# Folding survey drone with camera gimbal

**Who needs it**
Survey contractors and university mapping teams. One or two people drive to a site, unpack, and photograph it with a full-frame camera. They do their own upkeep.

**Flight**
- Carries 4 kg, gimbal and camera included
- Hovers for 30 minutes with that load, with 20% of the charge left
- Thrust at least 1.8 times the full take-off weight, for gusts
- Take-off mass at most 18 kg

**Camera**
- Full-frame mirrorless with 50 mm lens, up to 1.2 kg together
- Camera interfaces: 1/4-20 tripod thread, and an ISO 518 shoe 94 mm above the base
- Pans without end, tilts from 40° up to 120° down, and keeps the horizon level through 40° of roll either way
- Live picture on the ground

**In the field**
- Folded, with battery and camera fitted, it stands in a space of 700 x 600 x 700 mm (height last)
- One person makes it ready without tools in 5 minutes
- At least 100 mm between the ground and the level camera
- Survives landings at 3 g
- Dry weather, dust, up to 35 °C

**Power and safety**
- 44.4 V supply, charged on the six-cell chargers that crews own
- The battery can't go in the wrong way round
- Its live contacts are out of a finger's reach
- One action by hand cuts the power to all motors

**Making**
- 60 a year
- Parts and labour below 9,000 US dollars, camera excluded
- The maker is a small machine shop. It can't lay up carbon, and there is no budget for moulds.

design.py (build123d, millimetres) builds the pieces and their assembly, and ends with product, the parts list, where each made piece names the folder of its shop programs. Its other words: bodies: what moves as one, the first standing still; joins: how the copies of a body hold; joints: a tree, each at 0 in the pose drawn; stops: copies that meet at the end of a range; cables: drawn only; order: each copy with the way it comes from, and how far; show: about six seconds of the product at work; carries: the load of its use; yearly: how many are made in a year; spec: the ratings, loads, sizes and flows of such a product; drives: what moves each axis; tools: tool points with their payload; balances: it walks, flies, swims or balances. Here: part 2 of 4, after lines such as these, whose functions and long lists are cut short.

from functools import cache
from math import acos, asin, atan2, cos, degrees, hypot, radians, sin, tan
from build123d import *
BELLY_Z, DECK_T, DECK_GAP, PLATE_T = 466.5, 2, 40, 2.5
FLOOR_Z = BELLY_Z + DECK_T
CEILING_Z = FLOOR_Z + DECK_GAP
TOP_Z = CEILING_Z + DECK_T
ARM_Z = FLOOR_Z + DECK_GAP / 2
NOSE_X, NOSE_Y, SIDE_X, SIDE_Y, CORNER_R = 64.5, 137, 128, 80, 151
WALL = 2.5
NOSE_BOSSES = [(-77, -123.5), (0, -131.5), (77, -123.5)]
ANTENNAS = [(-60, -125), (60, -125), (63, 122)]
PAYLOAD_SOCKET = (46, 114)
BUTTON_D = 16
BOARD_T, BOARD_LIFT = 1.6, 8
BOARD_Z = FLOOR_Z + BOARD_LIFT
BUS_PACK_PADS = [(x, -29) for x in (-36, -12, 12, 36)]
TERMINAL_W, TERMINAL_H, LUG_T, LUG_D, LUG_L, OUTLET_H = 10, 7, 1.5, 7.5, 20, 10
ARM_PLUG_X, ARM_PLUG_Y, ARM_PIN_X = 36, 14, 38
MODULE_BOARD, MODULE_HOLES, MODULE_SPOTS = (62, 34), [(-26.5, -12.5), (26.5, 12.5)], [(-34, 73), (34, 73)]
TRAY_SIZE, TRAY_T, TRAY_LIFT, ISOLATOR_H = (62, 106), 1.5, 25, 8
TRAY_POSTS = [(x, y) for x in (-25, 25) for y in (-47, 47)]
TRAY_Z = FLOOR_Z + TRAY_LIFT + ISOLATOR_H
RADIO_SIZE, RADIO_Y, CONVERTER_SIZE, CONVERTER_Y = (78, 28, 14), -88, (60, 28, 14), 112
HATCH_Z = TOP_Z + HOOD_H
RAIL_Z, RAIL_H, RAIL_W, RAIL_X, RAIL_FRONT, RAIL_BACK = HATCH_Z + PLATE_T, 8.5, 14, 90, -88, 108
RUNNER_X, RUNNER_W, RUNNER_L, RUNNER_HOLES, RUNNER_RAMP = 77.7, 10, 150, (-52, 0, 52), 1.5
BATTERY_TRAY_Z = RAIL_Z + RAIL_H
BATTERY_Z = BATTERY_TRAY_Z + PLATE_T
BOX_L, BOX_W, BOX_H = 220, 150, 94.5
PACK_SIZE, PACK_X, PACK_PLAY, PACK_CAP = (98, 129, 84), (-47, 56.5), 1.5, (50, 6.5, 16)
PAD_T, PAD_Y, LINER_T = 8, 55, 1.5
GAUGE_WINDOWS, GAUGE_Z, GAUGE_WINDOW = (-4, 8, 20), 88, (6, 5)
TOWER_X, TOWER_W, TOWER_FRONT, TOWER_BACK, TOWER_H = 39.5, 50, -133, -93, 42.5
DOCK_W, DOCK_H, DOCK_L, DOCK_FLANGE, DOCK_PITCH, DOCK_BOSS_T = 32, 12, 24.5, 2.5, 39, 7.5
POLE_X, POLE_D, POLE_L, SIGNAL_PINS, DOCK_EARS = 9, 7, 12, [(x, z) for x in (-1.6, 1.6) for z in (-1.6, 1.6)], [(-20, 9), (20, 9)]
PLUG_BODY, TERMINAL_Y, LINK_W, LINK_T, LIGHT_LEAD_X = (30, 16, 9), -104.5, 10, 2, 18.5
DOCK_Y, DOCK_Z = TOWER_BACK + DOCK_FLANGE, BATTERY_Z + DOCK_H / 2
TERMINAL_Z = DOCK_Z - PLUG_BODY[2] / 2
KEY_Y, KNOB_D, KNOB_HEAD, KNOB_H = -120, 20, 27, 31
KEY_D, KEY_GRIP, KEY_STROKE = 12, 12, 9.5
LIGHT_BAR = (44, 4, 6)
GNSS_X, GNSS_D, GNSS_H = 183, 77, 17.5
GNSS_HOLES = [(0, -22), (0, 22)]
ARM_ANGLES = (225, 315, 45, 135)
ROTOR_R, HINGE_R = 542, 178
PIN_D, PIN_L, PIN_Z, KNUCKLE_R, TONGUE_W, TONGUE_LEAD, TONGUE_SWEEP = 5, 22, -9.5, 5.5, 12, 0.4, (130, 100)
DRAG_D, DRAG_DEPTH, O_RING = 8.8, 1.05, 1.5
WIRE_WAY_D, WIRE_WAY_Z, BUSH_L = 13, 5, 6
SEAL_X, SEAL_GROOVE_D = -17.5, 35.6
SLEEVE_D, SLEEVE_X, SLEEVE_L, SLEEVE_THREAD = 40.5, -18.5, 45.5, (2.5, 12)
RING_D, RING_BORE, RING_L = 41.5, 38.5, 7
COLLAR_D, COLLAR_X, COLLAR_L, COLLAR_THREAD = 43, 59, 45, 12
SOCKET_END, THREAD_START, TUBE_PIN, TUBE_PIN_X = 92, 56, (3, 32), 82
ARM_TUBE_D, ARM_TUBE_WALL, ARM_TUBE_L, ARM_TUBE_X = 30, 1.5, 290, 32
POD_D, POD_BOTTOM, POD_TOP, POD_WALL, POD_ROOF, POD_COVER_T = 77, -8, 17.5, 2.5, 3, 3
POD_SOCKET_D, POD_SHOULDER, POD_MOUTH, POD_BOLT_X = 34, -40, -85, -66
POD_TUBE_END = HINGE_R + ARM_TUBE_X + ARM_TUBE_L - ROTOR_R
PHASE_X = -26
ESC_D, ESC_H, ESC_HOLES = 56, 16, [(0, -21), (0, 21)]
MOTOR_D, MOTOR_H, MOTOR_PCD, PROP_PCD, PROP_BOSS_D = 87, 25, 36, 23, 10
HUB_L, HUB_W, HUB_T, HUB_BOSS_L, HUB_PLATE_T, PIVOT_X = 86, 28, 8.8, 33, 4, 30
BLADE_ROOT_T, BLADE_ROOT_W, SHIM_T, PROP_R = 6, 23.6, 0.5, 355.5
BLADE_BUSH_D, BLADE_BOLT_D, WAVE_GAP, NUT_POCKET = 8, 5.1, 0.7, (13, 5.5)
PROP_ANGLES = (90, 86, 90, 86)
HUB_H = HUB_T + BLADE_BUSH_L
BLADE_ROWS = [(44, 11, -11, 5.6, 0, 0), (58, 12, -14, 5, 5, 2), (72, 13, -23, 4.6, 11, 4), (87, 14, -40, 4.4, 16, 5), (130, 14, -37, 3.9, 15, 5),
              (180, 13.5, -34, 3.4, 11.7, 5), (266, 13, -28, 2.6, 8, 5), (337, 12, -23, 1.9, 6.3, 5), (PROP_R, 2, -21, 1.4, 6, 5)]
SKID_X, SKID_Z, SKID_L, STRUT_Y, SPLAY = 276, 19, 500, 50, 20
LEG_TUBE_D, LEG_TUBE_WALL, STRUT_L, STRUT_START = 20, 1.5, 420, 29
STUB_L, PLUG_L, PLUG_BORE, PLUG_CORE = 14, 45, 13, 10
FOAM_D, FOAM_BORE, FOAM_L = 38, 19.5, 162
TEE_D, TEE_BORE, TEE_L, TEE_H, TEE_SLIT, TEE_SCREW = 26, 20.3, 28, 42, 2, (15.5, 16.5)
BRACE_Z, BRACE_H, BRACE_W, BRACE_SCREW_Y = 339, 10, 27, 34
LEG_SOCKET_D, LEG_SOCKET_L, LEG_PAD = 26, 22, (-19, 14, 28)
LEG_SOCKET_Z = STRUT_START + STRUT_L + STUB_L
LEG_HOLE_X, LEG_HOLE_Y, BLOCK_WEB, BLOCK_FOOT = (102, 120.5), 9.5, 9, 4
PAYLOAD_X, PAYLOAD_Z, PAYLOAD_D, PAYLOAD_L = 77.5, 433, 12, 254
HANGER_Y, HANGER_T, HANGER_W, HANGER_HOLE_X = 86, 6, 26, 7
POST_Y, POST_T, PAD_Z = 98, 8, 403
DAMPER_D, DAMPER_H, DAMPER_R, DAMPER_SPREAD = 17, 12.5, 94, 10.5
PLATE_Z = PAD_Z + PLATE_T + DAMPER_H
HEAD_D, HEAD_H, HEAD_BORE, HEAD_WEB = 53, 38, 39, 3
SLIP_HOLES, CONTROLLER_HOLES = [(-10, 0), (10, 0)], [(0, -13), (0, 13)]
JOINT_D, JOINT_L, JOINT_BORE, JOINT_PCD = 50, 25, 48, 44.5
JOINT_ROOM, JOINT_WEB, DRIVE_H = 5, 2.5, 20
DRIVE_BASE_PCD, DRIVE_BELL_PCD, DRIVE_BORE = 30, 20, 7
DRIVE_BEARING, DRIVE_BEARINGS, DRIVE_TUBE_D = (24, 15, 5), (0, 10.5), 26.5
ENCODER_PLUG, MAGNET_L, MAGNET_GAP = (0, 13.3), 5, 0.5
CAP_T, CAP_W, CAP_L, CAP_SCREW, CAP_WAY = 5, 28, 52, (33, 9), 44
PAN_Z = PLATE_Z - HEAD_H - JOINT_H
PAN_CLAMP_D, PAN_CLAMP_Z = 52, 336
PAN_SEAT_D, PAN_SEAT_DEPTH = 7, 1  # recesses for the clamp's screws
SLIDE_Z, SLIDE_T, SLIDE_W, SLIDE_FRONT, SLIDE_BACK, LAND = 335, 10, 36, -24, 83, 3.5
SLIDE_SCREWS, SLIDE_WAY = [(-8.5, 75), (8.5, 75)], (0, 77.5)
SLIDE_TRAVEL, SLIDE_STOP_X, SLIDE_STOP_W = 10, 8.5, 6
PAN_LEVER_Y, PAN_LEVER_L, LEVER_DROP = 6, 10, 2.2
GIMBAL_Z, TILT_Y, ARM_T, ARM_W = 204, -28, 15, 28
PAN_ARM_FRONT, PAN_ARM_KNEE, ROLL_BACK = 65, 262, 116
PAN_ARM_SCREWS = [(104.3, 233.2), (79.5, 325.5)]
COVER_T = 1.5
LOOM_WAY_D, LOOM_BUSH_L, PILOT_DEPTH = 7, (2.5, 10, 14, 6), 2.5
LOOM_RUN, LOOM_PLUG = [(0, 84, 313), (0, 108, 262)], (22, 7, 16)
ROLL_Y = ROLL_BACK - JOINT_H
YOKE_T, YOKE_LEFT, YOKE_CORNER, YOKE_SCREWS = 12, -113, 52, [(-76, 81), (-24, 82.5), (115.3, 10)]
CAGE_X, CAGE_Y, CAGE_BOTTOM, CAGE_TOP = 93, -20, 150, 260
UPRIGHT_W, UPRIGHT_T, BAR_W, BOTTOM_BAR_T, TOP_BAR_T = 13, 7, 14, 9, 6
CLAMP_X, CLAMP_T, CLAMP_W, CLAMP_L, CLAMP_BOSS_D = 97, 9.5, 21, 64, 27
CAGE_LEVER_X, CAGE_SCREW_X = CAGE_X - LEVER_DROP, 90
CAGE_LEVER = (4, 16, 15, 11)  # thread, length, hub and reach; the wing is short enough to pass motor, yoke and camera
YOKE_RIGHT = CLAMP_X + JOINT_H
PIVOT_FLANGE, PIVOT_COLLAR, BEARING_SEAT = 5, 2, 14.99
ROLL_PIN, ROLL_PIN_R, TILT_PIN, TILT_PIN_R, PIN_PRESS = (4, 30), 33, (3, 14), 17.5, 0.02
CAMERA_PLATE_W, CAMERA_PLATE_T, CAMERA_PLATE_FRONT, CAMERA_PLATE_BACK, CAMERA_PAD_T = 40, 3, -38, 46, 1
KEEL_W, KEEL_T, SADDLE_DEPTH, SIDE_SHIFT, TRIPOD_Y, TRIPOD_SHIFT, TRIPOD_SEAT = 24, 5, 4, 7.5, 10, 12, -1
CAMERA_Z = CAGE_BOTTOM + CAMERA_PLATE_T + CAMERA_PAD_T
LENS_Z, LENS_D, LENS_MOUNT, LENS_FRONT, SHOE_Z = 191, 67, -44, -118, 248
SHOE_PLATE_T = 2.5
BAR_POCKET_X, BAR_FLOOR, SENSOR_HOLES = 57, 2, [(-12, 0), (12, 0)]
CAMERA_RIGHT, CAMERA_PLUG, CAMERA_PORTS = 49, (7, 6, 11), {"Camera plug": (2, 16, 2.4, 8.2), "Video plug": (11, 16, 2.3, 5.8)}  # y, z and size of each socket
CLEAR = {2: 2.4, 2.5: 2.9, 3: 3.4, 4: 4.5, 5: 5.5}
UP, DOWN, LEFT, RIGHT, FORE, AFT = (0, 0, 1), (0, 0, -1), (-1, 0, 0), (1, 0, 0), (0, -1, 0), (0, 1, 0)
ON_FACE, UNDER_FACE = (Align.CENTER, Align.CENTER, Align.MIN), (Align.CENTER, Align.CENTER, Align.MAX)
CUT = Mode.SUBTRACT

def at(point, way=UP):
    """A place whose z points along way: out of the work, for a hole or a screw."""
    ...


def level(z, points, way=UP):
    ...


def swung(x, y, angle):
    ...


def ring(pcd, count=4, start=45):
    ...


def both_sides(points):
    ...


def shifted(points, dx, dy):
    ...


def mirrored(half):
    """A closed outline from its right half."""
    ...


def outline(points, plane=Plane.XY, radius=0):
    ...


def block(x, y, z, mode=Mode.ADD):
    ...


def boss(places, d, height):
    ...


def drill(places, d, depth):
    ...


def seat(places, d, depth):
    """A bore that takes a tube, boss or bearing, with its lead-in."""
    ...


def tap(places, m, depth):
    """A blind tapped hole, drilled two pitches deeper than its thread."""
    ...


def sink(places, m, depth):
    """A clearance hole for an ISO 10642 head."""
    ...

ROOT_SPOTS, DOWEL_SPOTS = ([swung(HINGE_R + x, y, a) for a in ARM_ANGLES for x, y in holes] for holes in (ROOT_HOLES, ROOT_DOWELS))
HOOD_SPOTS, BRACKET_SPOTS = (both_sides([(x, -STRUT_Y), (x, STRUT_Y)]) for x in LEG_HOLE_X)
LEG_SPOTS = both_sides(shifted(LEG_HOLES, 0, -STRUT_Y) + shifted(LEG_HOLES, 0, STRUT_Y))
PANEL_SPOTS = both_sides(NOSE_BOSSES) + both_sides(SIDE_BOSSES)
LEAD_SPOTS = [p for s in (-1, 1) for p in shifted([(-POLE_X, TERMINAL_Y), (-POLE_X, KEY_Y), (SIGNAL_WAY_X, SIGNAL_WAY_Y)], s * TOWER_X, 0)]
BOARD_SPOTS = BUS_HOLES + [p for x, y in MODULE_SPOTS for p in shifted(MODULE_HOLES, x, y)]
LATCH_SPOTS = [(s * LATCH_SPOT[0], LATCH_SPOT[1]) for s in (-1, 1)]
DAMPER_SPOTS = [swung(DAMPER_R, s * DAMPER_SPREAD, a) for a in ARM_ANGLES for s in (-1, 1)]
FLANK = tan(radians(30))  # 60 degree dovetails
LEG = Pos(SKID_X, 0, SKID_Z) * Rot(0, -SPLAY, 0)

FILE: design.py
def make_motor_cap():
    """Closes the roll or tilt housing (at z = 0) and bolts it to its arm by the tongue, which points along +y."""
    y, x = CAP_SCREW
    with BuildPart() as cap:
        with BuildSketch() as plan:
            Circle(JOINT_D / 2)
            RectangleRounded(CAP_W, CAP_L, 4, align=(Align.CENTER, Align.MIN))
            fillet([v for v in plan.vertices() if 15 < v.Y < JOINT_D / 2], 4.2)
        extrude(amount=-CAP_T)
        chamfer(cap.edges().group_by(Axis.Z)[0], 0.4)
        with BuildSketch():
            Circle(17.5)
            with Locations((0, CAP_WAY / 2)):
                SlotCenterToCenter(CAP_WAY, 7, rotation=90)  # cable way
        extrude(amount=-3.5, mode=CUT)
        drill(level(-CAP_T, ring(JOINT_PCD), DOWN), CLEAR[3], CAP_T)
        sink(level(-CAP_T, [(-x, y), (x, y)], DOWN), 4, CAP_T)
    return cap.part


def dovetail_section(width, thickness):
    """A strip with its wide face at 0 and 60 degree flanks beyond a land."""
    return mirrored([(width / 2, 0), (width / 2, -LAND), (width / 2 - (thickness - LAND) * FLANK, -thickness)])


def dovetail_groove(width, depth):
    return mirrored([(width / 2 + 0.06 + LAND * FLANK, 0), (width / 2 + 0.06 - (depth - LAND) * FLANK, -depth)])


def pan_clamp_profile():
    r, top = PAN_CLAMP_D / 2, PAN_Z - PAN_CLAMP_Z
    return [(DRIVE_BORE / 2, 0), (r - 0.8, 0), (r, 0.8), (r, top - 5), (r - 1.5, top - 3.5), (r - 1.5, top), (DRIVE_BORE / 2, top)]


def make_pan_clamp():
    floor = SLIDE_Z + SLIDE_T - PAN_CLAMP_Z
    with BuildPart() as clamp:
        revolve(outline(pan_clamp_profile(), Plane.XZ), Axis.Z)
        extrude(outline(shifted(dovetail_groove(SLIDE_W, floor), 0, floor), Plane.XZ), PAN_CLAMP_D, both=True, mode=CUT)
        drill(level(floor, ring(DRIVE_BELL_PCD), DOWN), PAN_SEAT_D, PAN_SEAT_DEPTH)
        sink(level(floor + PAN_SEAT_DEPTH, ring(DRIVE_BELL_PCD), DOWN), 3, PAN_Z - SLIDE_Z - SLIDE_T)
        drill([at((-PAN_CLAMP_D / 2, PAN_LEVER_Y, floor - LEVER_DROP), LEFT)], 4, 10)
        drill(level(floor, [(SLIDE_STOP_X, 0)], DOWN), 3, PAN_Z - SLIDE_Z - SLIDE_T)  # stop screw
    return clamp.part


def make_pan_slide():
    """z = 0 is its top face."""
    with BuildPart() as slide:
        extrude(outline(dovetail_section(SLIDE_W, SLIDE_T), Plane.XZ.offset(-SLIDE_FRONT)), SLIDE_BACK - SLIDE_FRONT, dir=AFT)
        with BuildSketch():
            with Locations((0, (SLIDE_WAY[1] + SLIDE_FRONT) / 2)):
                SlotCenterToCenter(SLIDE_WAY[1] - SLIDE_FRONT, 7, rotation=90)  # cable way, open in front so that it goes in past the looms
        extrude(amount=-7.5, mode=CUT)
        with BuildSketch():
            with Locations((SLIDE_STOP_X, 0)):
                SlotCenterToCenter(2 * SLIDE_TRAVEL, SLIDE_STOP_W, rotation=90)  # the stop screw's head stands in it
        extrude(amount=-SLIDE_T, mode=CUT)
        drill(level(0, [SLIDE_WAY]), LOOM_WAY_D, SLIDE_T)
        sink(level(0, SLIDE_SCREWS), 4, SLIDE_T)
    return slide.part


def pan_arm_outline():
    foot, front = GIMBAL_Z + JOINT_D / 2 + 1, ROLL_BACK - ARM_T
    with BuildSketch(Plane.YZ) as side:
        Polygon((PAN_ARM_FRONT, SLIDE_Z), (front, PAN_ARM_KNEE - 4), (front, foot), (ROLL_BACK, foot), (ROLL_BACK, PAN_ARM_KNEE + 2), (SLIDE_BACK, SLIDE_Z), align=None)
        fillet([v for v in side.vertices() if abs(v.Y - PAN_ARM_KNEE) < 5], 20)
    return side.sketch


def make_pan_arm():
    """Drawn about the pan axis; the cable pocket opens to +x."""
    way_in, way_z = at((*SLIDE_WAY, SLIDE_Z)), GIMBAL_Z + CAP_WAY
    with BuildPart() as arm:
        extrude(pan_arm_outline(), ARM_W / 2, both=True)
        with BuildSketch(Plane.YZ.offset(ARM_W / 2)) as room:
            Polygon((103.5, way_z - 4.5), (113.5, way_z - 4.5), (113.5, 263), (86.5, 322), (74, 322), (103.5, 259), align=None)
            fillet(room.vertices(), 3.2)
        extrude(amount=3 - ARM_W, mode=CUT)
        drill([way_in], LOOM_WAY_D, 17)
        with Locations(way_in * Pos(0, 0, -17)):
            Cone(0, LOOM_WAY_D / 2, 0.3 * LOOM_WAY_D, align=UNDER_FACE, mode=CUT)  # the drill's point
        tap(level(SLIDE_Z, SLIDE_SCREWS), 4, 7.2)
        drill([at((0, ROLL_BACK, way_z), AFT)], LOOM_WAY_D, 6)
        tap([at((s * CAP_SCREW[1], ROLL_BACK, GIMBAL_Z + CAP_SCREW[0]), AFT) for s in (-1, 1)], 4, 8.2)
        drill([at((0, ROLL_BACK, GIMBAL_Z + ROLL_PIN_R), AFT)], ROLL_PIN[0] - PIN_PRESS, ARM_T)
        tap([at((ARM_W / 2, y, z), RIGHT) for y, z in PAN_ARM_SCREWS], 2, 4.2)
    return arm.part


def make_pan_arm_cover():
    with BuildPart() as cover:
        extrude(pan_arm_outline(), COVER_T, dir=RIGHT)
        drill([at((COVER_T, y, z), RIGHT) for y, z in PAN_ARM_SCREWS], CLEAR[2], COVER_T)
    return cover.part


def yoke_outline():
    back, front = ROLL_Y, ROLL_Y - YOKE_T
    slant, inner = back - YOKE_CORNER, YOKE_CORNER - 7
    points = [(YOKE_LEFT, TILT_Y - 14), (YOKE_LEFT + 10.5, TILT_Y - 14), (YOKE_LEFT + 10.5, inner), (YOKE_LEFT + 10.5 + front - inner, front),
              (YOKE_RIGHT - YOKE_T - front + inner - 3, front), (YOKE_RIGHT - YOKE_T, inner - 3), (YOKE_RIGHT - YOKE_T, TILT_Y + 26), (YOKE_RIGHT, TILT_Y + 26),
              (YOKE_RIGHT, YOKE_CORNER), (YOKE_RIGHT - slant, back), (YOKE_LEFT + slant, back), (YOKE_LEFT, YOKE_CORNER)]
    with BuildSketch() as plan:
        Polygon(*points, align=None)
        fillet([v for v in plan.vertices() if v.Y > 30], 8)
        fillet([v for v in plan.vertices() if v.Y < 30], 1.5)
    return plan.sketch


def yoke_channel():
    """Centre line of the cable channel, from the roll shaft to the tilt motor's cap."""
    y, x = ROLL_Y - YOKE_T / 2 - 0.5, YOKE_RIGHT - YOKE_T / 2
    return [(-15, y), (x - 32, y), (x, y - 32), (x, TILT_Y + CAP_WAY)]


def make_yoke():
    """z = 0 is the level of the roll and tilt axes."""
    top, path = ARM_W / 2, yoke_channel()
    bell = [at((x, ROLL_Y - YOKE_T, z), FORE) for x, z in ring(DRIVE_BELL_PCD)]
    with BuildPart() as yoke:
        extrude(yoke_outline(), top, both=True)
        with BuildSketch(Plane.XY.offset(top)):
            for a, b in [*zip(path, path[1:]), ((-66, path[0][1]), (-32, path[0][1]))]:
                SlotCenterPoint(((a[0] + b[0]) / 2, (a[1] + b[1]) / 2), b, 7)
        extrude(amount=2.5 - ARM_W, mode=CUT)
        drill(bell, CLEAR[3], YOKE_T)
        drill(bell, 6, YOKE_T - 3)
        drill([at((0, ROLL_Y, 0), AFT)], DRIVE_BORE, 5)
        drill([at((YOKE_RIGHT, TILT_Y + CAP_WAY, 0), RIGHT)], LOOM_WAY_D, YOKE_T / 2)
        drill([at((YOKE_RIGHT, TILT_Y + CAP_SCREW[0], s * CAP_SCREW[1]), RIGHT) for s in (-1, 1)], 4, YOKE_T)
        seat([at((YOKE_LEFT, TILT_Y, 0), LEFT)], BEARING_SEAT, 9)  # 696 bearing, N7
        drill([at((YOKE_LEFT, TILT_Y, 0), LEFT)], 12.5, 12)
        drill([at((YOKE_LEFT, TILT_Y + TILT_PIN_R, 0), LEFT)], TILT_PIN[0] - PIN_PRESS, 12)
        tap(level(top, YOKE_SCREWS), 2, 4.2)
    return yoke.part


def make_yoke_cover():
    with BuildPart() as cover:
        extrude(yoke_outline(), COVER_T, dir=UP)
        drill(level(COVER_T, YOKE_SCREWS), CLEAR[2], COVER_T)
    return cover.part


def make_cage_clamp():
    """Origin on the tilt axis, at the face that meets the motor or the pivot; the groove runs along z."""
    offset_y, floor = CAGE_Y - TILT_Y, CAGE_X - CLAMP_X
    bell = [at((floor, y, z), LEFT) for y, z in ring(DRIVE_BELL_PCD)]
    with BuildPart() as clamp:
        with BuildSketch(Plane.YZ) as side:
            with Locations((offset_y, 0)):
                RectangleRounded(CLAMP_W, CLAMP_L, 2)
            with Locations((-2, 0)):
                RectangleRounded(CLAMP_BOSS_D - 4, CLAMP_BOSS_D, 4)
            fillet([v for v in side.vertices() if abs(v.X - offset_y + CLAMP_W / 2) < 0.01 and abs(v.Y) < CLAMP_BOSS_D], 4.2)
        extrude(amount=-CLAMP_T)
        groove = [(floor + depth, offset_y + y) for y, depth in dovetail_groove(UPRIGHT_W, CLAMP_T + floor)]
        extrude(outline(groove), CLAMP_L, both=True, mode=CUT)
        drill([p * Pos(0, 0, CLAMP_T + floor) for p in bell if p.position.Y < 0], 7, CLAMP_T + floor)
        sink(bell, 3, -floor)
        block((-2, 0), (-2.5, 2.5), (-CLAMP_L / 2, CLAMP_L / 2), CUT)  # cable way
        drill([at((CAGE_LEVER_X - CLAMP_X, -CLAMP_BOSS_D / 2, 0), FORE)], 4, CLAMP_BOSS_D / 2 + offset_y)
    return clamp.part


def pivot_profile():
    shoulder = PIVOT_FLANGE + PIVOT_COLLAR
    return [(0, 0), (CLAMP_BOSS_D / 2 - 0.4, 0), (CLAMP_BOSS_D / 2, 0.4), (CLAMP_BOSS_D / 2, PIVOT_FLANGE - 0.4), (CLAMP_BOSS_D / 2 - 0.4, PIVOT_FLANGE),
            (4, PIVOT_FLANGE), (4, shoulder), (3.003, shoulder), (3.003, shoulder + 4.6), (2.7, shoulder + 4.9), (0, shoulder + 4.9)]


def make_tilt_pivot():
    with BuildPart() as pivot:
        revolve(outline(pivot_profile(), Plane.XZ), Axis.Z)
        drill(level(PIVOT_FLANGE, ring(DRIVE_BELL_PCD)), 3, PIVOT_FLANGE)
        tap([at((0, 0, PIVOT_FLANGE + PIVOT_COLLAR + 4.9))], 3, 6.5)
        drill([at((0, -CLAMP_BOSS_D / 2, PIVOT_FLANGE / 2), FORE)], TILT_PIN[0] - PIN_PRESS, TILT_PIN[1] + CLAMP_BOSS_D / 2 - TILT_PIN_R - 2.5)
    return pivot.part


def make_cage_upright():
    length = CAGE_TOP - CAGE_BOTTOM
    with BuildPart() as upright:
        extrude(outline([(x, y) for y, x in dovetail_section(UPRIGHT_W, UPRIGHT_T)]), length, dir=UP)
        tap([at((CAGE_SCREW_X - CAGE_X, 0, length)), at((CAGE_SCREW_X - CAGE_X, 0, 0), DOWN)], 3, 8)
    return upright.part


def make_bottom_bar():
    with BuildPart() as bar:
        with BuildSketch():
            RectangleRounded(2 * CAGE_X + 6, BAR_W, 2)
            SlotCenterToCenter(2 * SIDE_SHIFT, CLEAR[5], mode=CUT)
        extrude(amount=-BOTTOM_BAR_T)
        saddle = CAMERA_PLATE_W / 2 + SIDE_SHIFT
        block((-saddle, saddle), (-BAR_W, BAR_W), (-SADDLE_DEPTH, 0), CUT)  # the camera plate slides sideways here
        with BuildSketch():
            with Locations((-BAR_POCKET_X, 0), (BAR_POCKET_X, 0)):
                SlotOverall(48, 8)
        extrude(amount=BAR_FLOOR - BOTTOM_BAR_T, mode=CUT)
        drill(level(BAR_FLOOR - BOTTOM_BAR_T, shifted(SENSOR_HOLES, BAR_POCKET_X, 0)), 2, BAR_FLOOR)
        sink(level(-BOTTOM_BAR_T, both_sides([(CAGE_SCREW_X, 0)]), DOWN), 3, BOTTOM_BAR_T)
    return bar.part


def make_top_bar():
    with BuildPart() as bar:
        with BuildSketch():
            RectangleRounded(2 * CAGE_X + 3, BAR_W - 3, 2)
            SlotCenterToCenter(2 * SIDE_SHIFT, CLEAR[3], mode=CUT)
        extrude(amount=TOP_BAR_T)
        sink(level(TOP_BAR_T, both_sides([(CAGE_SCREW_X, 0)])), 3, TOP_BAR_T)
    return bar.part


def make_camera_plate():
    """Origin over the bottom bar, against whose front the keel's lip lies: with the lever screw out, plate and camera draw out forward. The camera slides aft in the counterbored slot."""
    keel_front, keel_back = -BAR_W / 2 - 6, TRIPOD_Y + TRIPOD_SHIFT + 8
    with BuildPart() as plate:
        with BuildSketch():
            with Locations((0, (CAMERA_PLATE_FRONT + CAMERA_PLATE_BACK) / 2)):
                RectangleRounded(CAMERA_PLATE_W, CAMERA_PLATE_BACK - CAMERA_PLATE_FRONT, 5)
        extrude(amount=CAMERA_PLATE_T)
        with BuildSketch():
            with Locations((0, (keel_front + keel_back) / 2)):
                RectangleRounded(KEEL_W, keel_back - keel_front, 3)
        extrude(amount=-KEEL_T)
        block((-KEEL_W, KEEL_W), (-BAR_W / 2 - 0.05, keel_back), (-KEEL_T, -SADDLE_DEPTH), CUT)
        for width, top in ((10.6, TRIPOD_SEAT), (6.6, CAMERA_PLATE_T)):  # head and shank of the 1/4-20 camera screw
            with BuildSketch(Plane.XY.offset(top)):
                with Locations((0, TRIPOD_Y + TRIPOD_SHIFT / 2)):
                    SlotCenterToCenter(TRIPOD_SHIFT, width, rotation=90)
            extrude(amount=-KEEL_T - top, mode=CUT)
        drill(level(CAMERA_PLATE_T, [(0, 0)]), 5, CAMERA_PLATE_T + KEEL_T)
    return plate.part


def make_camera_pad():
    with BuildPart() as pad:
        with BuildSketch():
            with Locations((0, TRIPOD_SHIFT / 2)):
                RectangleRounded(CAMERA_PLATE_W - 2, 38 + TRIPOD_SHIFT, 3)
            with Locations((0, (TRIPOD_Y + TRIPOD_SHIFT) / 2)):
                SlotCenterToCenter(TRIPOD_Y + TRIPOD_SHIFT, 8, rotation=90, mode=CUT)
        extrude(amount=CAMERA_PAD_T)
    return pad.part


def make_shoe_bracket():
    height = CAGE_TOP - SHOE_Z
    with BuildPart() as bracket:
        Box(18.2, 17, 2, align=ON_FACE)  # foot for an ISO 518 shoe
        Cylinder(6, height, align=ON_FACE)
        boss(level(4, [(0, 0)]), 20, height - 4)
        block((-5, 5), (-TRIPOD_SHIFT - 4, 0), (4, height))
        with BuildSketch(Plane.XY.offset(height)):
            with Locations((0, -14)):
                RectangleRounded(20, 50, 6)
        extrude(amount=-SHOE_PLATE_T)
        block((-2.9, 2.9), (-TRIPOD_SHIFT - 4, 3.5), (5.2, height - SHOE_PLATE_T), CUT)  # a nut slides here as the camera is shifted
        with BuildSketch(Plane.XY.offset(height)):
            with Locations((0, -TRIPOD_SHIFT / 2)):
                SlotCenterToCenter(TRIPOD_SHIFT, CLEAR[3], rotation=90)
        extrude(amount=-SHOE_PLATE_T, mode=CUT)
    return bracket.part


# ---- Bought units

def make_tube(d, wall, length):
    with BuildPart() as tube:
        Cylinder(d / 2, length, align=ON_FACE)
        Cylinder(d / 2 - wall, length, align=ON_FACE, mode=CUT)
    return tube.part


def make_arm_tube():
    with BuildPart() as tube:
        add(make_tube(ARM_TUBE_D, ARM_TUBE_WALL, ARM_TUBE_L))
        drill([at((0, 20, ARM_TUBE_L - POD_TUBE_END + POD_BOLT_X), AFT)], 3.2, 40)
        drill([at((0, 20, TUBE_PIN_X - ARM_TUBE_X), AFT)], TUBE_PIN[0] + 0.05, 40)  # both holes in one jig
    return tube.part


def make_motor_base():
    with BuildPart() as base:
        Cylinder(MOTOR_D / 2, 5.5, align=ON_FACE)
        boss(level(0, [(0, 0)]), 28, 18)
        drill(level(18, [(0, 0)]), 24, 18)
        drill(level(5.5, ring(-2 * PHASE_X, 4, 0)), 13, 5.5)
        drill(level(5.5, ring(MOTOR_PCD)), 4, 5.5)
        drill(level(2.5, ring(MOTOR_D + 3, 6, 15)), 11, 2.5)
    return base.part


def wound_stator(d, hub, bore, slots, low, high, stack):
    """Teeth on a hub ring, with a coil round each."""
    middle, coil = (low + high) / 2, d / 2 - 1.2 - hub / 2
    with BuildPart() as stator:
        with BuildSketch(Plane.XY.offset(middle)):
            Circle(d / 2)
            Circle(bore / 2, mode=CUT)
            with PolarLocations(d / 2, slots, 180 / slots):
                Rectangle(d - hub, 0.8, mode=CUT)
        extrude(amount=stack / 2, both=True)
        with Locations((0, 0, middle)):
            with PolarLocations(hub / 2 + coil / 2 + 0.2, slots):
                Box(coil - 0.6, hub * 3.1 / slots - 1, high - low)
    return stator.part


def make_motor_stator():
    return wound_stator(81, 56, 28, 36, 6.5, 19, 8)


def make_motor_bell():
    with BuildPart() as bell:
        revolve(outline([(4, 1), (7.5, 1), (7.5, 18.6), (16, 18.6), (16, 20), (42.2, 20), (42.2, 6.2), (MOTOR_D / 2, 6.2), (MOTOR_D / 2, 21), (MOTOR_D / 2 - 1.5, 22),
                         (18, 22), (16, MOTOR_H), (PROP_BOSS_D / 2, MOTOR_H), (PROP_BOSS_D / 2, MOTOR_H + 3.5), (4.5, MOTOR_H + 4), (4, MOTOR_H + 4)], Plane.XZ), Axis.Z)
        with Locations((0, 0, 13)):
            with PolarLocations(41.6, 42):
                Box(1.5, 4.8, 9)  # magnets
        with BuildSketch(Plane.XY.offset(20)):
            with PolarLocations(30, 6):
                RectangleRounded(15, 20, 4)  # cooling windows
        extrude(amount=2, mode=CUT)
        drill(level(MOTOR_H, ring(PROP_PCD)), 3, 5.6)
    return bell.part


def make_ball_bearing(d, bore, width):
    """A shielded bearing inside a bought motor."""
    with BuildPart() as bearing:
        add(make_tube(d, (d - bore) / 2 - 0.03, width))
        for z in (0, width - 0.3):
            with BuildSketch(Plane.XY.offset(z)):
                Circle(d / 2 - (d - bore) / 7)
                Circle(bore / 2 + (d - bore) / 7, mode=CUT)
            extrude(amount=0.3, mode=CUT)
    return bearing.part


def make_speed_controller():
    with BuildPart() as controller:
        Cylinder(ESC_D / 2, ESC_H, align=ON_FACE)
        chamfer(controller.edges().group_by(Axis.Z)[-1], 1.5)
        drill(level(0, ESC_HOLES, DOWN), 3, 6.5)
        block((-ESC_D / 2, 3 - ESC_D / 2), (-5, 5), (9, ESC_H), CUT)  # sockets of the bullet plugs and the signal plug
    return controller.part


def blade_section(radius, lead, trail, thickness, angle, camber):
    chord, plane = lead - trail, Plane.YZ.offset(radius - PIVOT_X)
    point = lambda along, up: plane.from_local_coords(swung(lead - along * chord, up * thickness + camber / 25 * chord * along * (1 - along), angle))
    upper = Edge.make_spline([point(0, 0), point(0.08, 0.36), point(0.32, 0.5), point(0.7, 0.32), point(1, 0)])
    lower = Edge.make_spline([point(1, 0), point(0.7, -0.26), point(0.32, -0.5), point(0.08, -0.34), point(0, 0)])
    return Face(Wire([upper, lower]))


@cache
def make_blade():
    """Origin on the pivot; it turns anticlockwise, seen from above."""
    with BuildPart() as blade:
        loft([blade_section(*row) for row in BLADE_ROWS], ruled=True)
        with BuildSketch():
            Circle(12)
            Rectangle(BLADE_ROWS[0][0] - PIVOT_X + 3, BLADE_ROOT_W, align=(Align.MIN, Align.CENTER))
            Circle(BLADE_BUSH_D / 2, mode=CUT)
        extrude(amount=BLADE_ROOT_T / 2, both=True)
    return blade.part


def make_mirrored_blade():
    """Diagonal rotors turn the same way and neighbours the other way."""
    with BuildPart() as blade:
        add(make_blade())
        mirror(about=Plane.XZ, mode=Mode.REPLACE)
    return blade.part


def make_unit(size, holes, radius=2):
    """A cased electronic unit with M3 holes in its base."""
    with BuildPart() as unit:
        Box(*size, align=ON_FACE)
        fillet(unit.edges().filter_by(Axis.Z), radius)
        chamfer(unit.edges().group_by(Axis.Z)[-1], 0.8)
        drill(level(0, holes, DOWN), 3, 7)
    return unit.part


def make_receiver():
    with BuildPart() as puck:
        Cylinder(GNSS_D / 2, GNSS_H, align=ON_FACE)
        fillet(puck.edges().group_by(Axis.Z)[-1], 7)
        drill(level(0, GNSS_HOLES, DOWN), 3, 7)
    return puck.part


def make_pack():
    """The cap on its front holds the fuse and the management board; the leads leave its underside."""
    width, depth, height = PACK_CAP
    with BuildPart() as pack:
        Box(*PACK_SIZE, align=ON_FACE)
        chamfer(pack.edges().filter_by(Axis.Y), 2)
        block((-width / 2, width / 2), (-PACK_SIZE[1] / 2 - depth, 0), (PACK_SIZE[2] - height, PACK_SIZE[2]))
    return pack.part


def make_gauge():
    """Origin on the inside of the box's wall; its three lamps stand in the windows."""
    width, height = GAUGE_WINDOW
    with BuildPart() as gauge:
        block((0, 4), (GAUGE_WINDOWS[0] - 6, GAUGE_WINDOWS[-1] + 6), (-3.5, 3.5))
        for y in GAUGE_WINDOWS:
            block((0.8 - WALL, 0), (y - width / 2 + 0.3, y + width / 2 - 0.3), (0.3 - height / 2, height / 2 - 0.3))
    return gauge.part


def contacts(y, way):
    """The places of a docking connector's two poles and four signal contacts."""
    return [at((s * POLE_X, y, 0), way) for s in (-1, 1)], [at((x, y, z), way) for x, z in SIGNAL_PINS]


def make_dock_plug():
    """On the aircraft, where its pins are dead once the battery is out. Origin on the mating face."""
    width, length, height = PLUG_BODY
    poles, signals = contacts(0, AFT)
    with BuildPart() as plug:
        block((-DOCK_PITCH / 2 - 3.5, DOCK_PITCH / 2 + 3.5), (-DOCK_FLANGE, 0), (-5, 5))
        block((-width / 2, width / 2), (-DOCK_FLANGE - length, 0), (-height / 2, height / 2))
        boss(poles, POLE_D, POLE_L)
        chamfer(plug.edges().group_by(Axis.Y)[-1], 1.5)
        boss(signals, 1.2, POLE_L / 2)
        drill([at((s * DOCK_PITCH / 2, 0, 0), AFT) for s in (-1, 1)], 2.5, DOCK_FLANGE)
        drill([at((POLE_X, TERMINAL_Y - DOCK_Y, -height / 2), DOWN)], 4, 7)
    return plug.part


def make_dock_socket():
    """On a pack's leads. The live contacts lie 4 mm deep in their bores, out of a finger's reach. Origin on the mating face."""
    poles, signals = contacts(0, FORE)
    with BuildPart() as socket:
        block((-DOCK_W / 2, DOCK_W / 2), (0, DOCK_L), (-DOCK_H / 2, DOCK_H / 2))
        with BuildSketch(Plane.XY.offset(-DOCK_H / 2)):
            with Locations((0, DOCK_EARS[0][1])):
                SlotCenterToCenter(2 * DOCK_EARS[1][0], 8)
        extrude(amount=7)
        seat(poles, POLE_D + 0.1, POLE_L + 1)
        drill(signals, 1.3, POLE_L / 2 + 1)
        drill(level(-DOCK_H / 2, DOCK_EARS, DOWN), 3, 7)
    return socket.part


KEY_BASE = TERMINAL_Z - TOP_Z - TOWER_H


def make_key_socket():
    """One pole is an M4 terminal, the other an 8 AWG pigtail."""
    with BuildPart() as socket:
        Cylinder(7.1, -KEY_BASE, align=UNDER_FACE)
        boss(level(-4, [(0, 0)]), 15, 2)
        block((-14.5, 14.5), (-6, 6), (KEY_BASE, -3))
        drill(level(0, [(0, 0)]), 10, 10)
        drill([at((POLE_X, 0, KEY_BASE), DOWN)], 4, 7)
    return socket.part


def make_bus_terminal():
    with BuildPart() as terminal:
        Box(TERMINAL_W, TERMINAL_W, TERMINAL_H, align=ON_FACE)
        drill(level(TERMINAL_H, [(0, 0)]), 5, TERMINAL_H)
    return terminal.part


def make_lead_lug():
    """Its barrel points along -y."""
    with BuildPart() as lug:
        Cylinder(5, LUG_T, align=ON_FACE)
        block((-3, 3), (-10, 0), (0, LUG_T))
        boss([at((0, -8, LUG_D / 2 - 0.2), FORE)], LUG_D, LUG_L - 8)
        drill(level(LUG_T, [(0, 0)]), 5.3, LUG_T)
    return lug.part


def make_key_plug():
    with BuildPart() as plug:
        Cylinder(KEY_D / 2, KEY_GRIP, align=ON_FACE)
        Cylinder(5, KEY_STROKE, align=UNDER_FACE)
    return plug.part


def make_light_bar():
    with BuildPart() as bar:
        Box(*LIGHT_BAR, align=(Align.CENTER, Align.MAX, Align.MAX))
        fillet(bar.edges().filter_by(Axis.X).group_by(Axis.Y)[0], 1)
    return bar.part


def make_button_body():
    with BuildPart() as body:
        Cylinder(10, 2, align=ON_FACE)
        chamfer(body.edges().group_by(Axis.Z)[-1], 0.8)
        Cylinder(BUTTON_D / 2, 15, align=UNDER_FACE)
        Cylinder(BUTTON_D / 2 - 1, 24, align=UNDER_FACE)
        drill(level(2, [(0, 0)]), 15, 4)
    return body.part


def make_button_lens():
    with BuildPart() as lens:
        Cylinder(7.45, 2.4, align=ON_FACE)
        fillet(lens.edges().group_by(Axis.Z)[-1], 0.4)
    return lens.part


def make_nut(flats, bore, height, collar=0):
    with BuildPart() as nut:
        with BuildSketch():
            RegularPolygon(flats / 2, 6, major_radius=False)
        extrude(amount=height)
        if collar:
            Cylinder(flats / 2 - 0.2, height + collar, align=ON_FACE)
        drill(level(height + collar, [(0, 0)]), bore, height + collar)
    return nut.part


def make_antenna_socket():
    with BuildPart() as socket:
        with BuildSketch():
            RegularPolygon(4, 6, major_radius=False)
        extrude(amount=3)
        Cylinder(2, 6, align=ON_FACE)
        Cylinder(3.175, 18, align=UNDER_FACE)
    return socket.part


def make_antenna():
    with BuildPart() as whip:
        revolve(outline([(3.175, 0), (4.2, 0), (4.2, 17), (3.4, 20), (3, 97), (2, 99), (0, 99), (0, 13.5), (3.175, 13.5)], Plane.XZ), Axis.Z)
    return whip.part

def make_payload_socket():
    with BuildPart() as socket:
        Box(8, 22, 4, align=ON_FACE)
        with BuildSketch():
            RectangleRounded(7, 11, 2)
        extrude(amount=-DECK_T - 7)
        drill(level(0, [(0, -8.5), (0, 8.5)], DOWN), 2, 4)
    return socket.part


def make_arm_plug():
    """An XT60 board socket with the arm's plug in it; it points along +x."""
    with BuildPart() as plug:
        extrude(outline([(-8, 0), (8, 0), (8, 5.5), (5.5, 8.3), (-8, 8.3)], Plane.YZ), 30, dir=RIGHT)
    return plug.part


def make_isolator():
    with BuildPart() as mount:
        Cylinder(4, ISOLATOR_H, align=ON_FACE)
        Cylinder(1.5, 6, align=UNDER_FACE)
        drill(level(ISOLATOR_H, [(0, 0)]), 3, 5.5)
    return mount.part


def make_damper():
    with BuildPart() as damper:
        Cylinder(DAMPER_D / 2, DAMPER_H, align=ON_FACE)
        fillet(damper.edges().filter_by(GeomType.CIRCLE), 4)
        drill(level(DAMPER_H, [(0, 0)]) + level(0, [(0, 0)], DOWN), 3, 4.5)
    return damper.part


def make_skid_cap():
    with BuildPart() as cap:
        Cylinder(LEG_TUBE_D / 2, 3, align=ON_FACE)
        fillet(cap.edges().group_by(Axis.Z)[-1], 2.5)
        Cylinder(LEG_TUBE_D / 2 - LEG_TUBE_WALL + 0.1, 12, align=UNDER_FACE)
    return cap.part


def make_drive_base():
    height = DRIVE_BEARINGS[1] + DRIVE_BEARING[2]
    with BuildPart() as base:
        with BuildSketch():
            SlotOverall(DRIVE_BASE_PCD + 9, 9, rotation=45)
            SlotOverall(DRIVE_BASE_PCD + 9, 9, rotation=-45)
        extrude(amount=3.5)
        Cylinder(DRIVE_TUBE_D / 2, height, align=ON_FACE)
        drill(level(height, [(0, 0)]), DRIVE_BEARING[0], height)
        drill(level(3.5, ring(DRIVE_BASE_PCD)), 3, 3.5)
    return base.part


def make_drive_stator():
    return wound_stator(42, 30, DRIVE_TUBE_D, 24, 4, 16, 10.6)


def make_drive_bell():
    bore, shaft = DRIVE_BORE / 2, DRIVE_BEARING[1] / 2
    with BuildPart() as bell:
        revolve(outline([(bore, -6), (4.92, -6), (4.92, -MAGNET_GAP), (shaft, -MAGNET_GAP), (shaft, 15.7), (13, 15.7), (13, 18), (22.5, 18), (22.5, 3), (23.5, 3),
                         (23.5, DRIVE_H - 1), (22.5, DRIVE_H), (bore, DRIVE_H)], Plane.XZ), Axis.Z)
        with Locations((0, 0, 10)):
            with PolarLocations(22, 22):
                Box(1.4, 4.8, 11)  # magnets
        drill(level(DRIVE_H, ring(DRIVE_BELL_PCD)), 3, 4.3)
    return bell.part


def make_slip_ring_case():
    with BuildPart() as case:
        with BuildSketch():
            SlotOverall(26, 15)
        extrude(amount=2)
        Cylinder(6.25, 20, align=ON_FACE)
        drill(level(2, SLIP_HOLES), CLEAR[2], 2)
        drill(level(0, [(0, 0)], DOWN), DRIVE_BORE - 0.22, 15)
    return case.part


def make_slip_ring_rotor():
    with BuildPart() as rotor:
        with Locations((0, 0, -11)):
            Cylinder(DRIVE_BORE / 2 - 0.15, 25.9, align=ON_FACE)
    return rotor.part


def make_gimbal_controller():
    with BuildPart() as controller:
        Cylinder(18, 9, align=UNDER_FACE)
        drill(level(0, CONTROLLER_HOLES), 3, 5)
    return controller.part


def make_inertial_sensor():
    with BuildPart() as sensor:
        Box(30, 7, 2, align=ON_FACE)
        Box(18, 7, 5, align=ON_FACE)
        drill(level(2, SENSOR_HOLES), CLEAR[2], 2)
    return sensor.part


def make_loom_plug():
    """Both halves, mated."""
    with BuildPart() as plug:
        Box(*LOOM_PLUG)
    return plug.part


def make_camera_plug(name):
    """Angled, with its lead downward; the socket's springs grip it. Origin on the camera's side."""
    _, _, gap, width = CAMERA_PORTS[name]
    thickness = gap + 0.04
    with BuildPart() as plug:
        Box(*CAMERA_PLUG, align=(Align.MIN, Align.CENTER, Align.CENTER))
        fillet(plug.edges().filter_by(Axis.X), 1.5)
        block((-6, 0), (-thickness / 2, thickness / 2), (-width / 2, width / 2))
    return plug.part


def make_camera_body():
    """Origin on its base, under the shoe."""
    front, lens, shoe = LENS_MOUNT - CAGE_Y + 3, LENS_Z - CAMERA_Z, SHOE_Z - CAMERA_Z
    with BuildPart() as camera:
        block((-78, CAMERA_RIGHT), (front, 20), (0, 68))
        fillet(camera.edges().filter_by(Axis.Z), 6)
        chamfer(camera.edges().group_by(Axis.Z)[-1], 2)
        with BuildSketch():
            with Locations((-62.5, front - 6)):
                RectangleRounded(29, 34, 11)
        extrude(amount=62)  # grip
        with BuildSketch(Plane.XY.offset(50)):  # seam between the grip's rubber and its cap
            with Locations((-62.5, front - 6)):
                RectangleRounded(30, 35, 11.5)
                RectangleRounded(28, 33, 10.5, mode=CUT)
            with Locations((0, front)):
                Rectangle(200, 60, align=(Align.CENTER, Align.MIN), mode=CUT)
        extrude(amount=0.8, mode=CUT)
        with BuildSketch(Plane.YZ.offset(-78)):  # seam of the card door
            with Locations((0, 28)):
                RectangleRounded(24, 42, 2.5)
                RectangleRounded(22.4, 40.4, 1.7, mode=CUT)
        extrude(amount=0.5, mode=CUT)
        with BuildSketch(Plane.XY.offset(64)):
            with Locations((0, -1.5)):
                RectangleRounded(54, 41, 4)
        with BuildSketch(Plane.XY.offset(shoe + 1.5)):
            with Locations((0, -1)):
                RectangleRounded(30, 38, 3)
        loft()  # viewfinder
        block((-10.5, 10.5), (-10.5, 9), (shoe, shoe + 3.4))  # ISO 518 shoe, open to the rear
        block((-9.25, 9.25), (-8.7, 30), (shoe, shoe + 2.1), CUT)
        block((-6.3, 6.3), (-8.7, 30), (shoe, shoe + 4), CUT)
        for y, z, thickness, width in CAMERA_PORTS.values():
            block((CAMERA_RIGHT - 6.5, CAMERA_RIGHT), (y - thickness / 2, y + thickness / 2), (z - width / 2, z + width / 2), CUT)
        block((-16, 16), (18, 30), (68, 88))  # eyecup
        block((-30, 44), (19, 23), (6, 56))  # screen
        boss(level(67, [(-42, 0), (-66, 6)]), 19, 9)  # dials
        boss(level(61, [(-62, front - 10)]), 15, 7)  # shutter
        boss([at((0, front + 2, lens), FORE)], 62, 5)  # lens mount, with the throat and the groove of its bayonet
        drill([at((0, front - 3, lens), FORE)], 46, 16)
        drill([at((0, front - 1, lens), FORE)], 50, 2)
        drill([at((0, TRIPOD_Y, 0), DOWN)], 6.35, 6.5)
    return camera.part


def make_camera_lens():
    r, length = LENS_D / 2, LENS_MOUNT - LENS_FRONT
    with BuildPart() as lens:
        revolve(outline([(0, -3.97), (24.9, -3.97), (24.9, -2), (22.97, -2), (22.97, 0), (r - 3, 0), (r - 3, 4), (r - 0.5, 7), (r - 0.5, 30), (r - 1.2, 30), (r - 1.2, 32), (r, 32),
                         (r, length - 14), (r - 0.7, length - 14), (r - 0.7, length - 12.5), (r, length - 12.5), (r, length - 2), (r - 1.5, length), (r - 3.5, length), (r - 4, length - 2),
                         (17, length - 4), (15, length - 4), (16, length - 4.95), (16, length - 8), (0, length - 8)], Plane.XZ), Axis.Z)
    return lens.part


def make_lens_glass():
    with BuildPart() as glass:
        with BuildSketch(Plane.XZ):
            with BuildLine():
                Polyline((0, 8), (0, 0), (16, 0), (16, 3))
                RadiusArc((16, 3), (0, 8), -28.1)
            make_face()
        revolve(axis=Axis.Z)
    return glass.part


def make_lever_screw(d, length, hub, reach):
    """A screw with a flat tip and a one-winged head; the wing points along +x."""
    with BuildPart() as lever:
        Cylinder(d / 2, length, align=UNDER_FACE)
        Cylinder(d / 2 + 2.7, hub, align=ON_FACE)
        with BuildSketch(Plane.XY.offset(hub - 3.5)):
            SlotCenterPoint(((reach - 3) / 2, 0), (reach - 3, 0), 6)
        extrude(amount=3)
    return lever.part


def make_camera_screw():
    with BuildPart() as screw:
        Cylinder(6.35 / 2, 9.5, align=UNDER_FACE)
        Cylinder(5, 2.5, align=ON_FACE)
        block((-0.7, 0.7), (-5, 5), (1.3, 2.5), CUT)
    return screw.part


def make_thumb_screw(length):
    with BuildPart() as screw:
        Cylinder(2, length, align=UNDER_FACE)
        Cylinder(4, 6, align=ON_FACE)
        boss(level(6, [(0, 0)]), 16, 3.5)
        chamfer(screw.edges().group_by(Axis.Z)[-1], 0.5)
    return screw.part


@cache
def make_screw(name):
    standard, size = name.split()
    d, length = (float(v) for v in size.lstrip("M").split("x"))
    r = d / 2
    head = {"ISO4762": [(0.75 * d + 0.5, 0), (0.75 * d + 0.5, 0.9 * d), (0.65 * d + 0.5, d), (0, d)],
            "ISO7380": [(0.95 * d, 0), (0.95 * d, 0.08 * d), (0.75 * d, 0.35 * d), (0.39 * d, 0.55 * d), (0, 0.55 * d)],
            "TAPPING": [(0.95 * d, 0), (0.95 * d, 0.48 * d), (0.62 * d, 0.83 * d), (0, 0.83 * d)],
            "ISO10642": [(1.12 * d, 0), (0, 0)]}[standard]
    neck, tip = -0.62 * d * (standard == "ISO10642"), (0.4 if standard == "TAPPING" else 0.12) * d
    with BuildPart() as screw:
        revolve(outline([(0, -length), (r - tip, -length), (r, tip - length), (r, neck), *head], Plane.XZ), Axis.Z)
        with BuildSketch(Plane.XY.offset(head[-1][1])):
            RegularPolygon(0.32 * d, 6, major_radius=False)
        extrude(amount=-0.42 * d, mode=CUT)
    return screw.part


def make_dowel(d, length):
    with BuildPart() as pin:
        Cylinder(d / 2, length, align=ON_FACE)
        chamfer(pin.edges().filter_by(GeomType.CIRCLE), 0.3)
    return pin.part


def make_o_ring(bore, cord):
    with BuildPart() as seal:
        Torus((bore + cord) / 2, cord / 2)
    return seal.part


# ---- Where the copies go

HERE, HALF_TURN, OUTWARD = Location(), Rot(0, 0, 180), Rot(0, 90, 0)
SIDES = [HERE, HALF_TURN]
ARMS = [Pos(0, 0, ARM_Z) * Rot(0, 0, a) * Pos(HINGE_R, 0, 0) for a in ARM_ANGLES]
PODS = [arm * Pos(ROTOR_R - HINGE_R, 0, 0) for arm in ARMS]
MOTORS = [pod * Pos(0, 0, POD_TOP) for pod in PODS]
HUBS = [motor * Pos(0, 0, MOTOR_H) * Rot(0, 0, a) for motor, a in zip(MOTORS, PROP_ANGLES)]
PIVOTS = [side * Pos(PIVOT_X, 0, HUB_H - SHIM_T - BLADE_ROOT_T / 2) for side in SIDES]
BLADE_SEATS = [hub * side * Pos(PIVOT_X, 0, HUB_T) for hub in HUBS for side in SIDES]
LEGS = [side * LEG for side in SIDES]
STRUTS = [leg * Pos(0, s * STRUT_Y, 0) for leg in LEGS for s in (-1, 1)]
SKID_ENDS = [Rot(90, 0, 0), Rot(-90, 0, 0)]
TOWERS = [Pos(s * TOWER_X, 0, TOP_Z) for s in (-1, 1)]
DOCKS = [Pos(s * TOWER_X, DOCK_Y, DOCK_Z) for s in (-1, 1)]
TERMINALS = level(BOARD_Z + BOARD_T, BUS_PACK_PADS)
PACKS = [Pos(x, 0, BATTERY_Z) for x in PACK_X]
KEYS = [tower * Pos(0, KEY_Y, TOWER_H) for tower in TOWERS]
BRACKETS = [side * Pos(GNSS_X, 0, TOP_Z) for side in SIDES]
MODULES = [Pos(x, y, BOARD_Z) * side for (x, y), side in zip(MODULE_SPOTS, SIDES)]
BUTTON = at((0, -NOSE_Y, ARM_Z), FORE)
RAIL_HANGERS = [Pos(s * PAYLOAD_X, t * HANGER_Y, PAYLOAD_Z) for s in (1, -1) for t in (-1, 1)]
DAMPER_HANGERS = [side * Pos(PAYLOAD_X, t * POST_Y, PAYLOAD_Z) for side in SIDES for t in (-1, 1)]
HEAD = Pos(0, 0, PLATE_Z - HEAD_H)
JOINTS = [HEAD * Rot(180, 0, 0), Pos(0, ROLL_BACK, GIMBAL_Z) * Rot(90, 0, 0), Pos(YOKE_RIGHT, TILT_Y, GIMBAL_Z) * Rot(0, -90, 0)]
DRIVES = [joint * Pos(0, 0, JOINT_ROOM + JOINT_WEB) for joint in JOINTS]
CLAMPS = [Pos(0, TILT_Y, GIMBAL_Z) * Rot(0, a, 0) * Pos(CLAMP_X, 0, 0) for a in (0, 180)]
PIVOT = CLAMPS[1] * OUTWARD
PIVOT_SEAT = PIVOT * Pos(0, 0, PIVOT_FLANGE + PIVOT_COLLAR)
LENS = at((0, LENS_MOUNT, LENS_Z), FORE)
RUN_START, RUN_END = map(Vector, LOOM_RUN)
LOOM_JOINT = Location(Plane((RUN_START + RUN_END) / 2, RIGHT, RUN_END - RUN_START))


def each(frames, *places):
    return [frame * place for frame in frames for place in places]


def lift(z):
    return Pos(0, 0, z)


PLACES = {
    "Lower deck": [lift(BELLY_Z)], "Upper deck": [lift(CEILING_Z)], "Nose panel": [lift(FLOOR_Z)], "Tail panel": [HALF_TURN * lift(FLOOR_Z)],
    "Side panel": each(SIDES, lift(FLOOR_Z)), "Hood": [lift(TOP_Z)], "Hatch": [lift(HATCH_Z)],
    "Receiver bracket": BRACKETS, "Satellite receiver": each(BRACKETS, lift(PLATE_T)),
    "Avionics tray": [lift(TRAY_Z)], "Autopilot": [lift(TRAY_Z + TRAY_T)], "Tray post": level(FLOOR_Z, TRAY_POSTS), "Isolator": level(FLOOR_Z + TRAY_LIFT, TRAY_POSTS),
    "Distribution board": [lift(BOARD_Z)], "Power module": MODULES, "Board post": level(FLOOR_Z, BOARD_SPOTS),
    "Arm plug": [Pos(0, y * ARM_PLUG_Y, BOARD_Z + BOARD_T) * side * Pos(ARM_PLUG_X, 0, 0) for side, y in ((HALF_TURN, -1), (HERE, -1), (HERE, 1), (HALF_TURN, 1))],
    "Bus terminal": TERMINALS, "Lead lug": each(TERMINALS, lift(TERMINAL_H)),
    "Radio": [Pos(0, RADIO_Y, FLOOR_Z)], "Converter": [Pos(0, CONVERTER_Y, FLOOR_Z)], "Payload socket": [Pos(*PAYLOAD_SOCKET, FLOOR_Z)],
    "Antenna socket": level(FLOOR_Z, ANTENNAS), "Antenna nut": level(BELLY_Z, ANTENNAS, DOWN), "Antenna": level(BELLY_Z - 3, ANTENNAS[1:], DOWN),
    "Button body": [BUTTON], "Button lens": [BUTTON], "Button nut": [at((0, WALL - NOSE_Y, ARM_Z), AFT)],
    "Tower": TOWERS, "Light bar": each(TOWERS, Pos(0, TOWER_FRONT + 3, TOWER_H)), "Dock plug": DOCKS, "Key socket": KEYS, "Key plug": KEYS, "Key knob": KEYS,
    "Key link": [Pos(s * TOWER_X + POLE_X, (TERMINAL_Y + KEY_Y) / 2, TERMINAL_Z - LINK_T) for s in (-1, 1)],
    "Battery rail": [Pos(-RAIL_X, 0, RAIL_Z)], "Keyed rail": [Pos(RAIL_X, 0, RAIL_Z)], "Battery runner": [Pos(-RUNNER_X, 0, RAIL_Z)], "Keyed runner": [Pos(RUNNER_X, 0, RAIL_Z)],
    "Battery tray": [lift(BATTERY_TRAY_Z)], "Battery box": [lift(BATTERY_Z)], "Dock socket": DOCKS, "Charge gauge": [Pos(WALL - BOX_L / 2, 0, BATTERY_Z + GAUGE_Z)],
    "Battery liner": PACKS, "Battery pack": each(PACKS, lift(LINER_T)), "Battery pad": each(PACKS, *level(LINER_T + PACK_SIZE[2], [(0, -PAD_Y), (0, PAD_Y)])),
    "Battery thumb screw": level(BATTERY_Z, LATCH_SPOTS),
    "Hinge root": ARMS, "Hinge pin": each(ARMS, at((0, -PIN_L / 2, PIN_Z), AFT)), "Lock O-ring": each(ARMS, Pos(SEAL_X, 0, 0) * OUTWARD), "Arm socket": ARMS,
    "Root dowel": level(BELLY_Z, DOWEL_SPOTS), "Tube pin": each(ARMS, at((TUBE_PIN_X, -TUBE_PIN[1] / 2, 0), AFT)),
    "Drag ring": each(ARMS, *[at((0, s * (TONGUE_W + 0.1 - DRAG_DEPTH) / 2, PIN_Z), AFT) for s in (-1, 1)]),
    "Lock sleeve": each(ARMS, Pos(SLEEVE_X, 0, 0) * OUTWARD), "Red ring": each(ARMS, Pos(SLEEVE_X + SLEEVE_L - RING_L, 0, 0) * OUTWARD),
    "Collar": each(ARMS, Pos(COLLAR_X, 0, 0) * OUTWARD), "Arm tube": each(ARMS, Pos(ARM_TUBE_X, 0, 0) * OUTWARD),
    "Cable bush": each(ARMS, *[at((x, 0, WIRE_WAY_Z), RIGHT) for x in (-KNUCKLE_R - 0.5 - BUSH_L, 0.5)], at((ROTOR_R - HINGE_R + POD_TUBE_END, 0, WIRE_WAY_Z), RIGHT)) + [lift(PLATE_Z)]
                  + level(TOP_Z, LEAD_SPOTS, DOWN),
    "Motor pod": PODS, "Pod cover": each(PODS, lift(POD_BOTTOM - POD_COVER_T)), "Speed controller": each(PODS, lift(POD_BOTTOM)),
    "Pod nut": each(PODS, at((POD_BOLT_X, POD_SOCKET_D / 2 - 0.4, 0), AFT)),
    "Motor base": MOTORS, "Motor stator": MOTORS, "Motor bell": each(HUBS, lift(-MOTOR_H)), "Motor bearing": each(MOTORS, lift(1), lift(13)),
    "Propeller hub": HUBS, "Hub plate": each(HUBS, lift(HUB_H)), "Blade CCW": each(HUBS[0::2], *PIVOTS), "Blade CW": each(HUBS[1::2], *PIVOTS),
    "Blade washer": each(each(HUBS, *PIVOTS), lift(-BLADE_ROOT_T / 2 - SHIM_T), lift(BLADE_ROOT_T / 2)),
    "Blade bush": BLADE_SEATS, "Wave washer": each(BLADE_SEATS, lift(0.1)), "Blade nut": each(BLADE_SEATS, at((0, 0, NUT_POCKET[1] - HUB_T), DOWN)),
    "Leg socket": each(STRUTS, lift(LEG_SOCKET_Z)), "Leg block": each(SIDES, *level(FLOOR_Z, [(0, -STRUT_Y), (0, STRUT_Y)])), "Strut": each(STRUTS, lift(STRUT_START)),
    "Strut plug": each(STRUTS, lift(STRUT_START), lift(STRUT_START + STRUT_L) * Rot(180, 0, 0)),
    "Leg thumb screw": each(STRUTS, at((LEG_SOCKET_D / 2 - 0.8, 0, LEG_SOCKET_Z - STUB_L / 2), RIGHT)),
    "Skid tee": STRUTS, "Tee nut": each(STRUTS, *[at((-5.5, s * TEE_SCREW[0], TEE_SCREW[1]), LEFT) for s in (-1, 1)]),
    "Brace half": each(each(LEGS, lift(BRACE_Z)), *SIDES), "Skid": each(LEGS, SKID_ENDS[0] * lift(-SKID_L / 2)),
    "Skid sleeve": each(each(LEGS, *SKID_ENDS), lift(SKID_L / 2 - FOAM_L)), "Skid cap": each(each(LEGS, *SKID_ENDS), lift(SKID_L / 2)),
    "Payload rail": each(SIDES, at((PAYLOAD_X, -PAYLOAD_L / 2, PAYLOAD_Z), AFT)), "Rail hanger": RAIL_HANGERS, "Damper hanger": DAMPER_HANGERS,
    "Damper pad": each(SIDES, Pos(PAYLOAD_X, POST_Y, PAD_Z), Pos(PAYLOAD_X, -POST_Y, PAD_Z + PLATE_T) * Rot(180, 0, 0)), "Damper": level(PAD_Z + PLATE_T, DAMPER_SPOTS), "Gimbal plate": [lift(PLATE_Z)],
    "Gimbal head": [HEAD], "Gimbal controller": [lift(PLATE_Z)], "Slip ring case": [HEAD * lift(HEAD_WEB)], "Slip ring rotor": [HEAD * lift(HEAD_WEB)],
    "Joint housing": JOINTS, "Encoder board": each(JOINTS, lift(JOINT_ROOM) * Rot(180, 0, 0)), "Encoder magnet": each(DRIVES, lift(-MAGNET_GAP - MAGNET_L)), "Motor cap": JOINTS[1:],
    "Drive base": DRIVES, "Drive stator": DRIVES, "Drive bell": DRIVES, "Drive bearing": each(DRIVES, *map(lift, DRIVE_BEARINGS)),
    "Pan clamp": [lift(PAN_CLAMP_Z)], "Pan slide": [lift(SLIDE_Z + SLIDE_T)], "Pan arm": [HERE], "Pan arm cover": [Pos(ARM_W / 2, 0, 0)],
    "Pan lever": [Location(Plane((-SLIDE_W / 2 - PAN_LEVER_L, PAN_LEVER_Y, SLIDE_Z + SLIDE_T - LEVER_DROP), AFT, LEFT))], "Loom plug": [LOOM_JOINT],
    "Clamp bush": [lift(SLIDE_Z + SLIDE_T)], "Arm bush": [at((*SLIDE_WAY, SLIDE_Z), DOWN)], "Yoke bush": [at((0, ROLL_Y + PILOT_DEPTH, GIMBAL_Z), FORE)],
    "Loom bush": [Pos(*SLIDE_WAY, SLIDE_Z), at((0, ROLL_BACK, GIMBAL_Z + CAP_WAY), FORE), at((YOKE_RIGHT, TILT_Y + CAP_WAY, GIMBAL_Z), LEFT)],
    "Yoke": [lift(GIMBAL_Z)], "Yoke cover": [lift(GIMBAL_Z + ARM_W / 2)], "Bearing outer ring": [PIVOT_SEAT], "Bearing inner ring": [PIVOT_SEAT],
    "Tilt pivot": [PIVOT], "Pivot washer": [PIVOT_SEAT * lift(5)], "Bearing plug": [at((YOKE_LEFT + 1.5, TILT_Y, GIMBAL_Z), LEFT)], "Cage clamp": CLAMPS,
    "Roll stop pin": [at((0, ROLL_BACK, GIMBAL_Z + ROLL_PIN_R), FORE)],
    "Tilt stop pin": [PIVOT * at((0, TILT_PIN[1] - TILT_PIN_R - 2.5, PIVOT_FLANGE / 2), FORE), at((YOKE_LEFT + TILT_PIN[1], TILT_Y + TILT_PIN_R, GIMBAL_Z), LEFT)],
    "Cage upright": [Pos(0, CAGE_Y, CAGE_BOTTOM) * side * Pos(CAGE_X, 0, 0) for side in SIDES],
    "Cage lever": [Location(Plane((s * CAGE_LEVER_X, CAGE_Y - UPRIGHT_W / 2 - CAGE_LEVER[1], GIMBAL_Z), DOWN, FORE)) for s in (1, -1)],
    "Bottom bar": [Pos(0, CAGE_Y, CAGE_BOTTOM)], "Top bar": [Pos(0, CAGE_Y, CAGE_TOP)], "Shoe bracket": [Pos(0, CAGE_Y, SHOE_Z)],
    "Shoe nut": [Location(Plane((0, CAGE_Y, CAGE_TOP - SHOE_PLATE_T), AFT, DOWN))],
    "Camera plate": [Pos(0, CAGE_Y, CAGE_BOTTOM)], "Camera pad": [Pos(0, CAGE_Y, CAMERA_Z - CAMERA_PAD_T)], "Inertial sensor": [Pos(BAR_POCKET_X, CAGE_Y, CAGE_BOTTOM - BOTTOM_BAR_T + BAR_FLOOR)],
    **{name: [Pos(CAMERA_RIGHT, CAGE_Y + y, CAMERA_Z + z)] for name, (y, z, _, _) in CAMERA_PORTS.items()},
    "Camera body": [Pos(0, CAGE_Y, CAMERA_Z)], "Camera lens": [LENS], "Lens glass": [LENS * lift(LENS_MOUNT - LENS_FRONT - 8)],
    "Camera screw": [at((0, CAGE_Y + TRIPOD_Y, CAGE_BOTTOM + TRIPOD_SEAT), DOWN)], "Plate lever": [Location(Plane((0, CAGE_Y, CAGE_BOTTOM - BOTTOM_BAR_T), RIGHT, DOWN))],
}

SCREWS = {
    "Root screw": ("ISO7380 M4x10", level(BELLY_Z, ROOT_SPOTS, DOWN) + level(TOP_Z, ROOT_SPOTS)),
    "Leg screw": ("ISO7380 M4x12", level(FLOOR_Z + BLOCK_FOOT, LEG_SPOTS)),
    "Hood screw": ("ISO7380 M4x30", level(RAIL_Z, HOOD_SPOTS)),
    "Bracket screw": ("ISO7380 M4x12", level(TOP_Z + PLATE_T, BRACKET_SPOTS)),
    "Panel screw": ("TAPPING 2.9x9.5", level(BELLY_Z, PANEL_SPOTS, DOWN) + level(TOP_Z, both_sides(NOSE_BOSSES))),
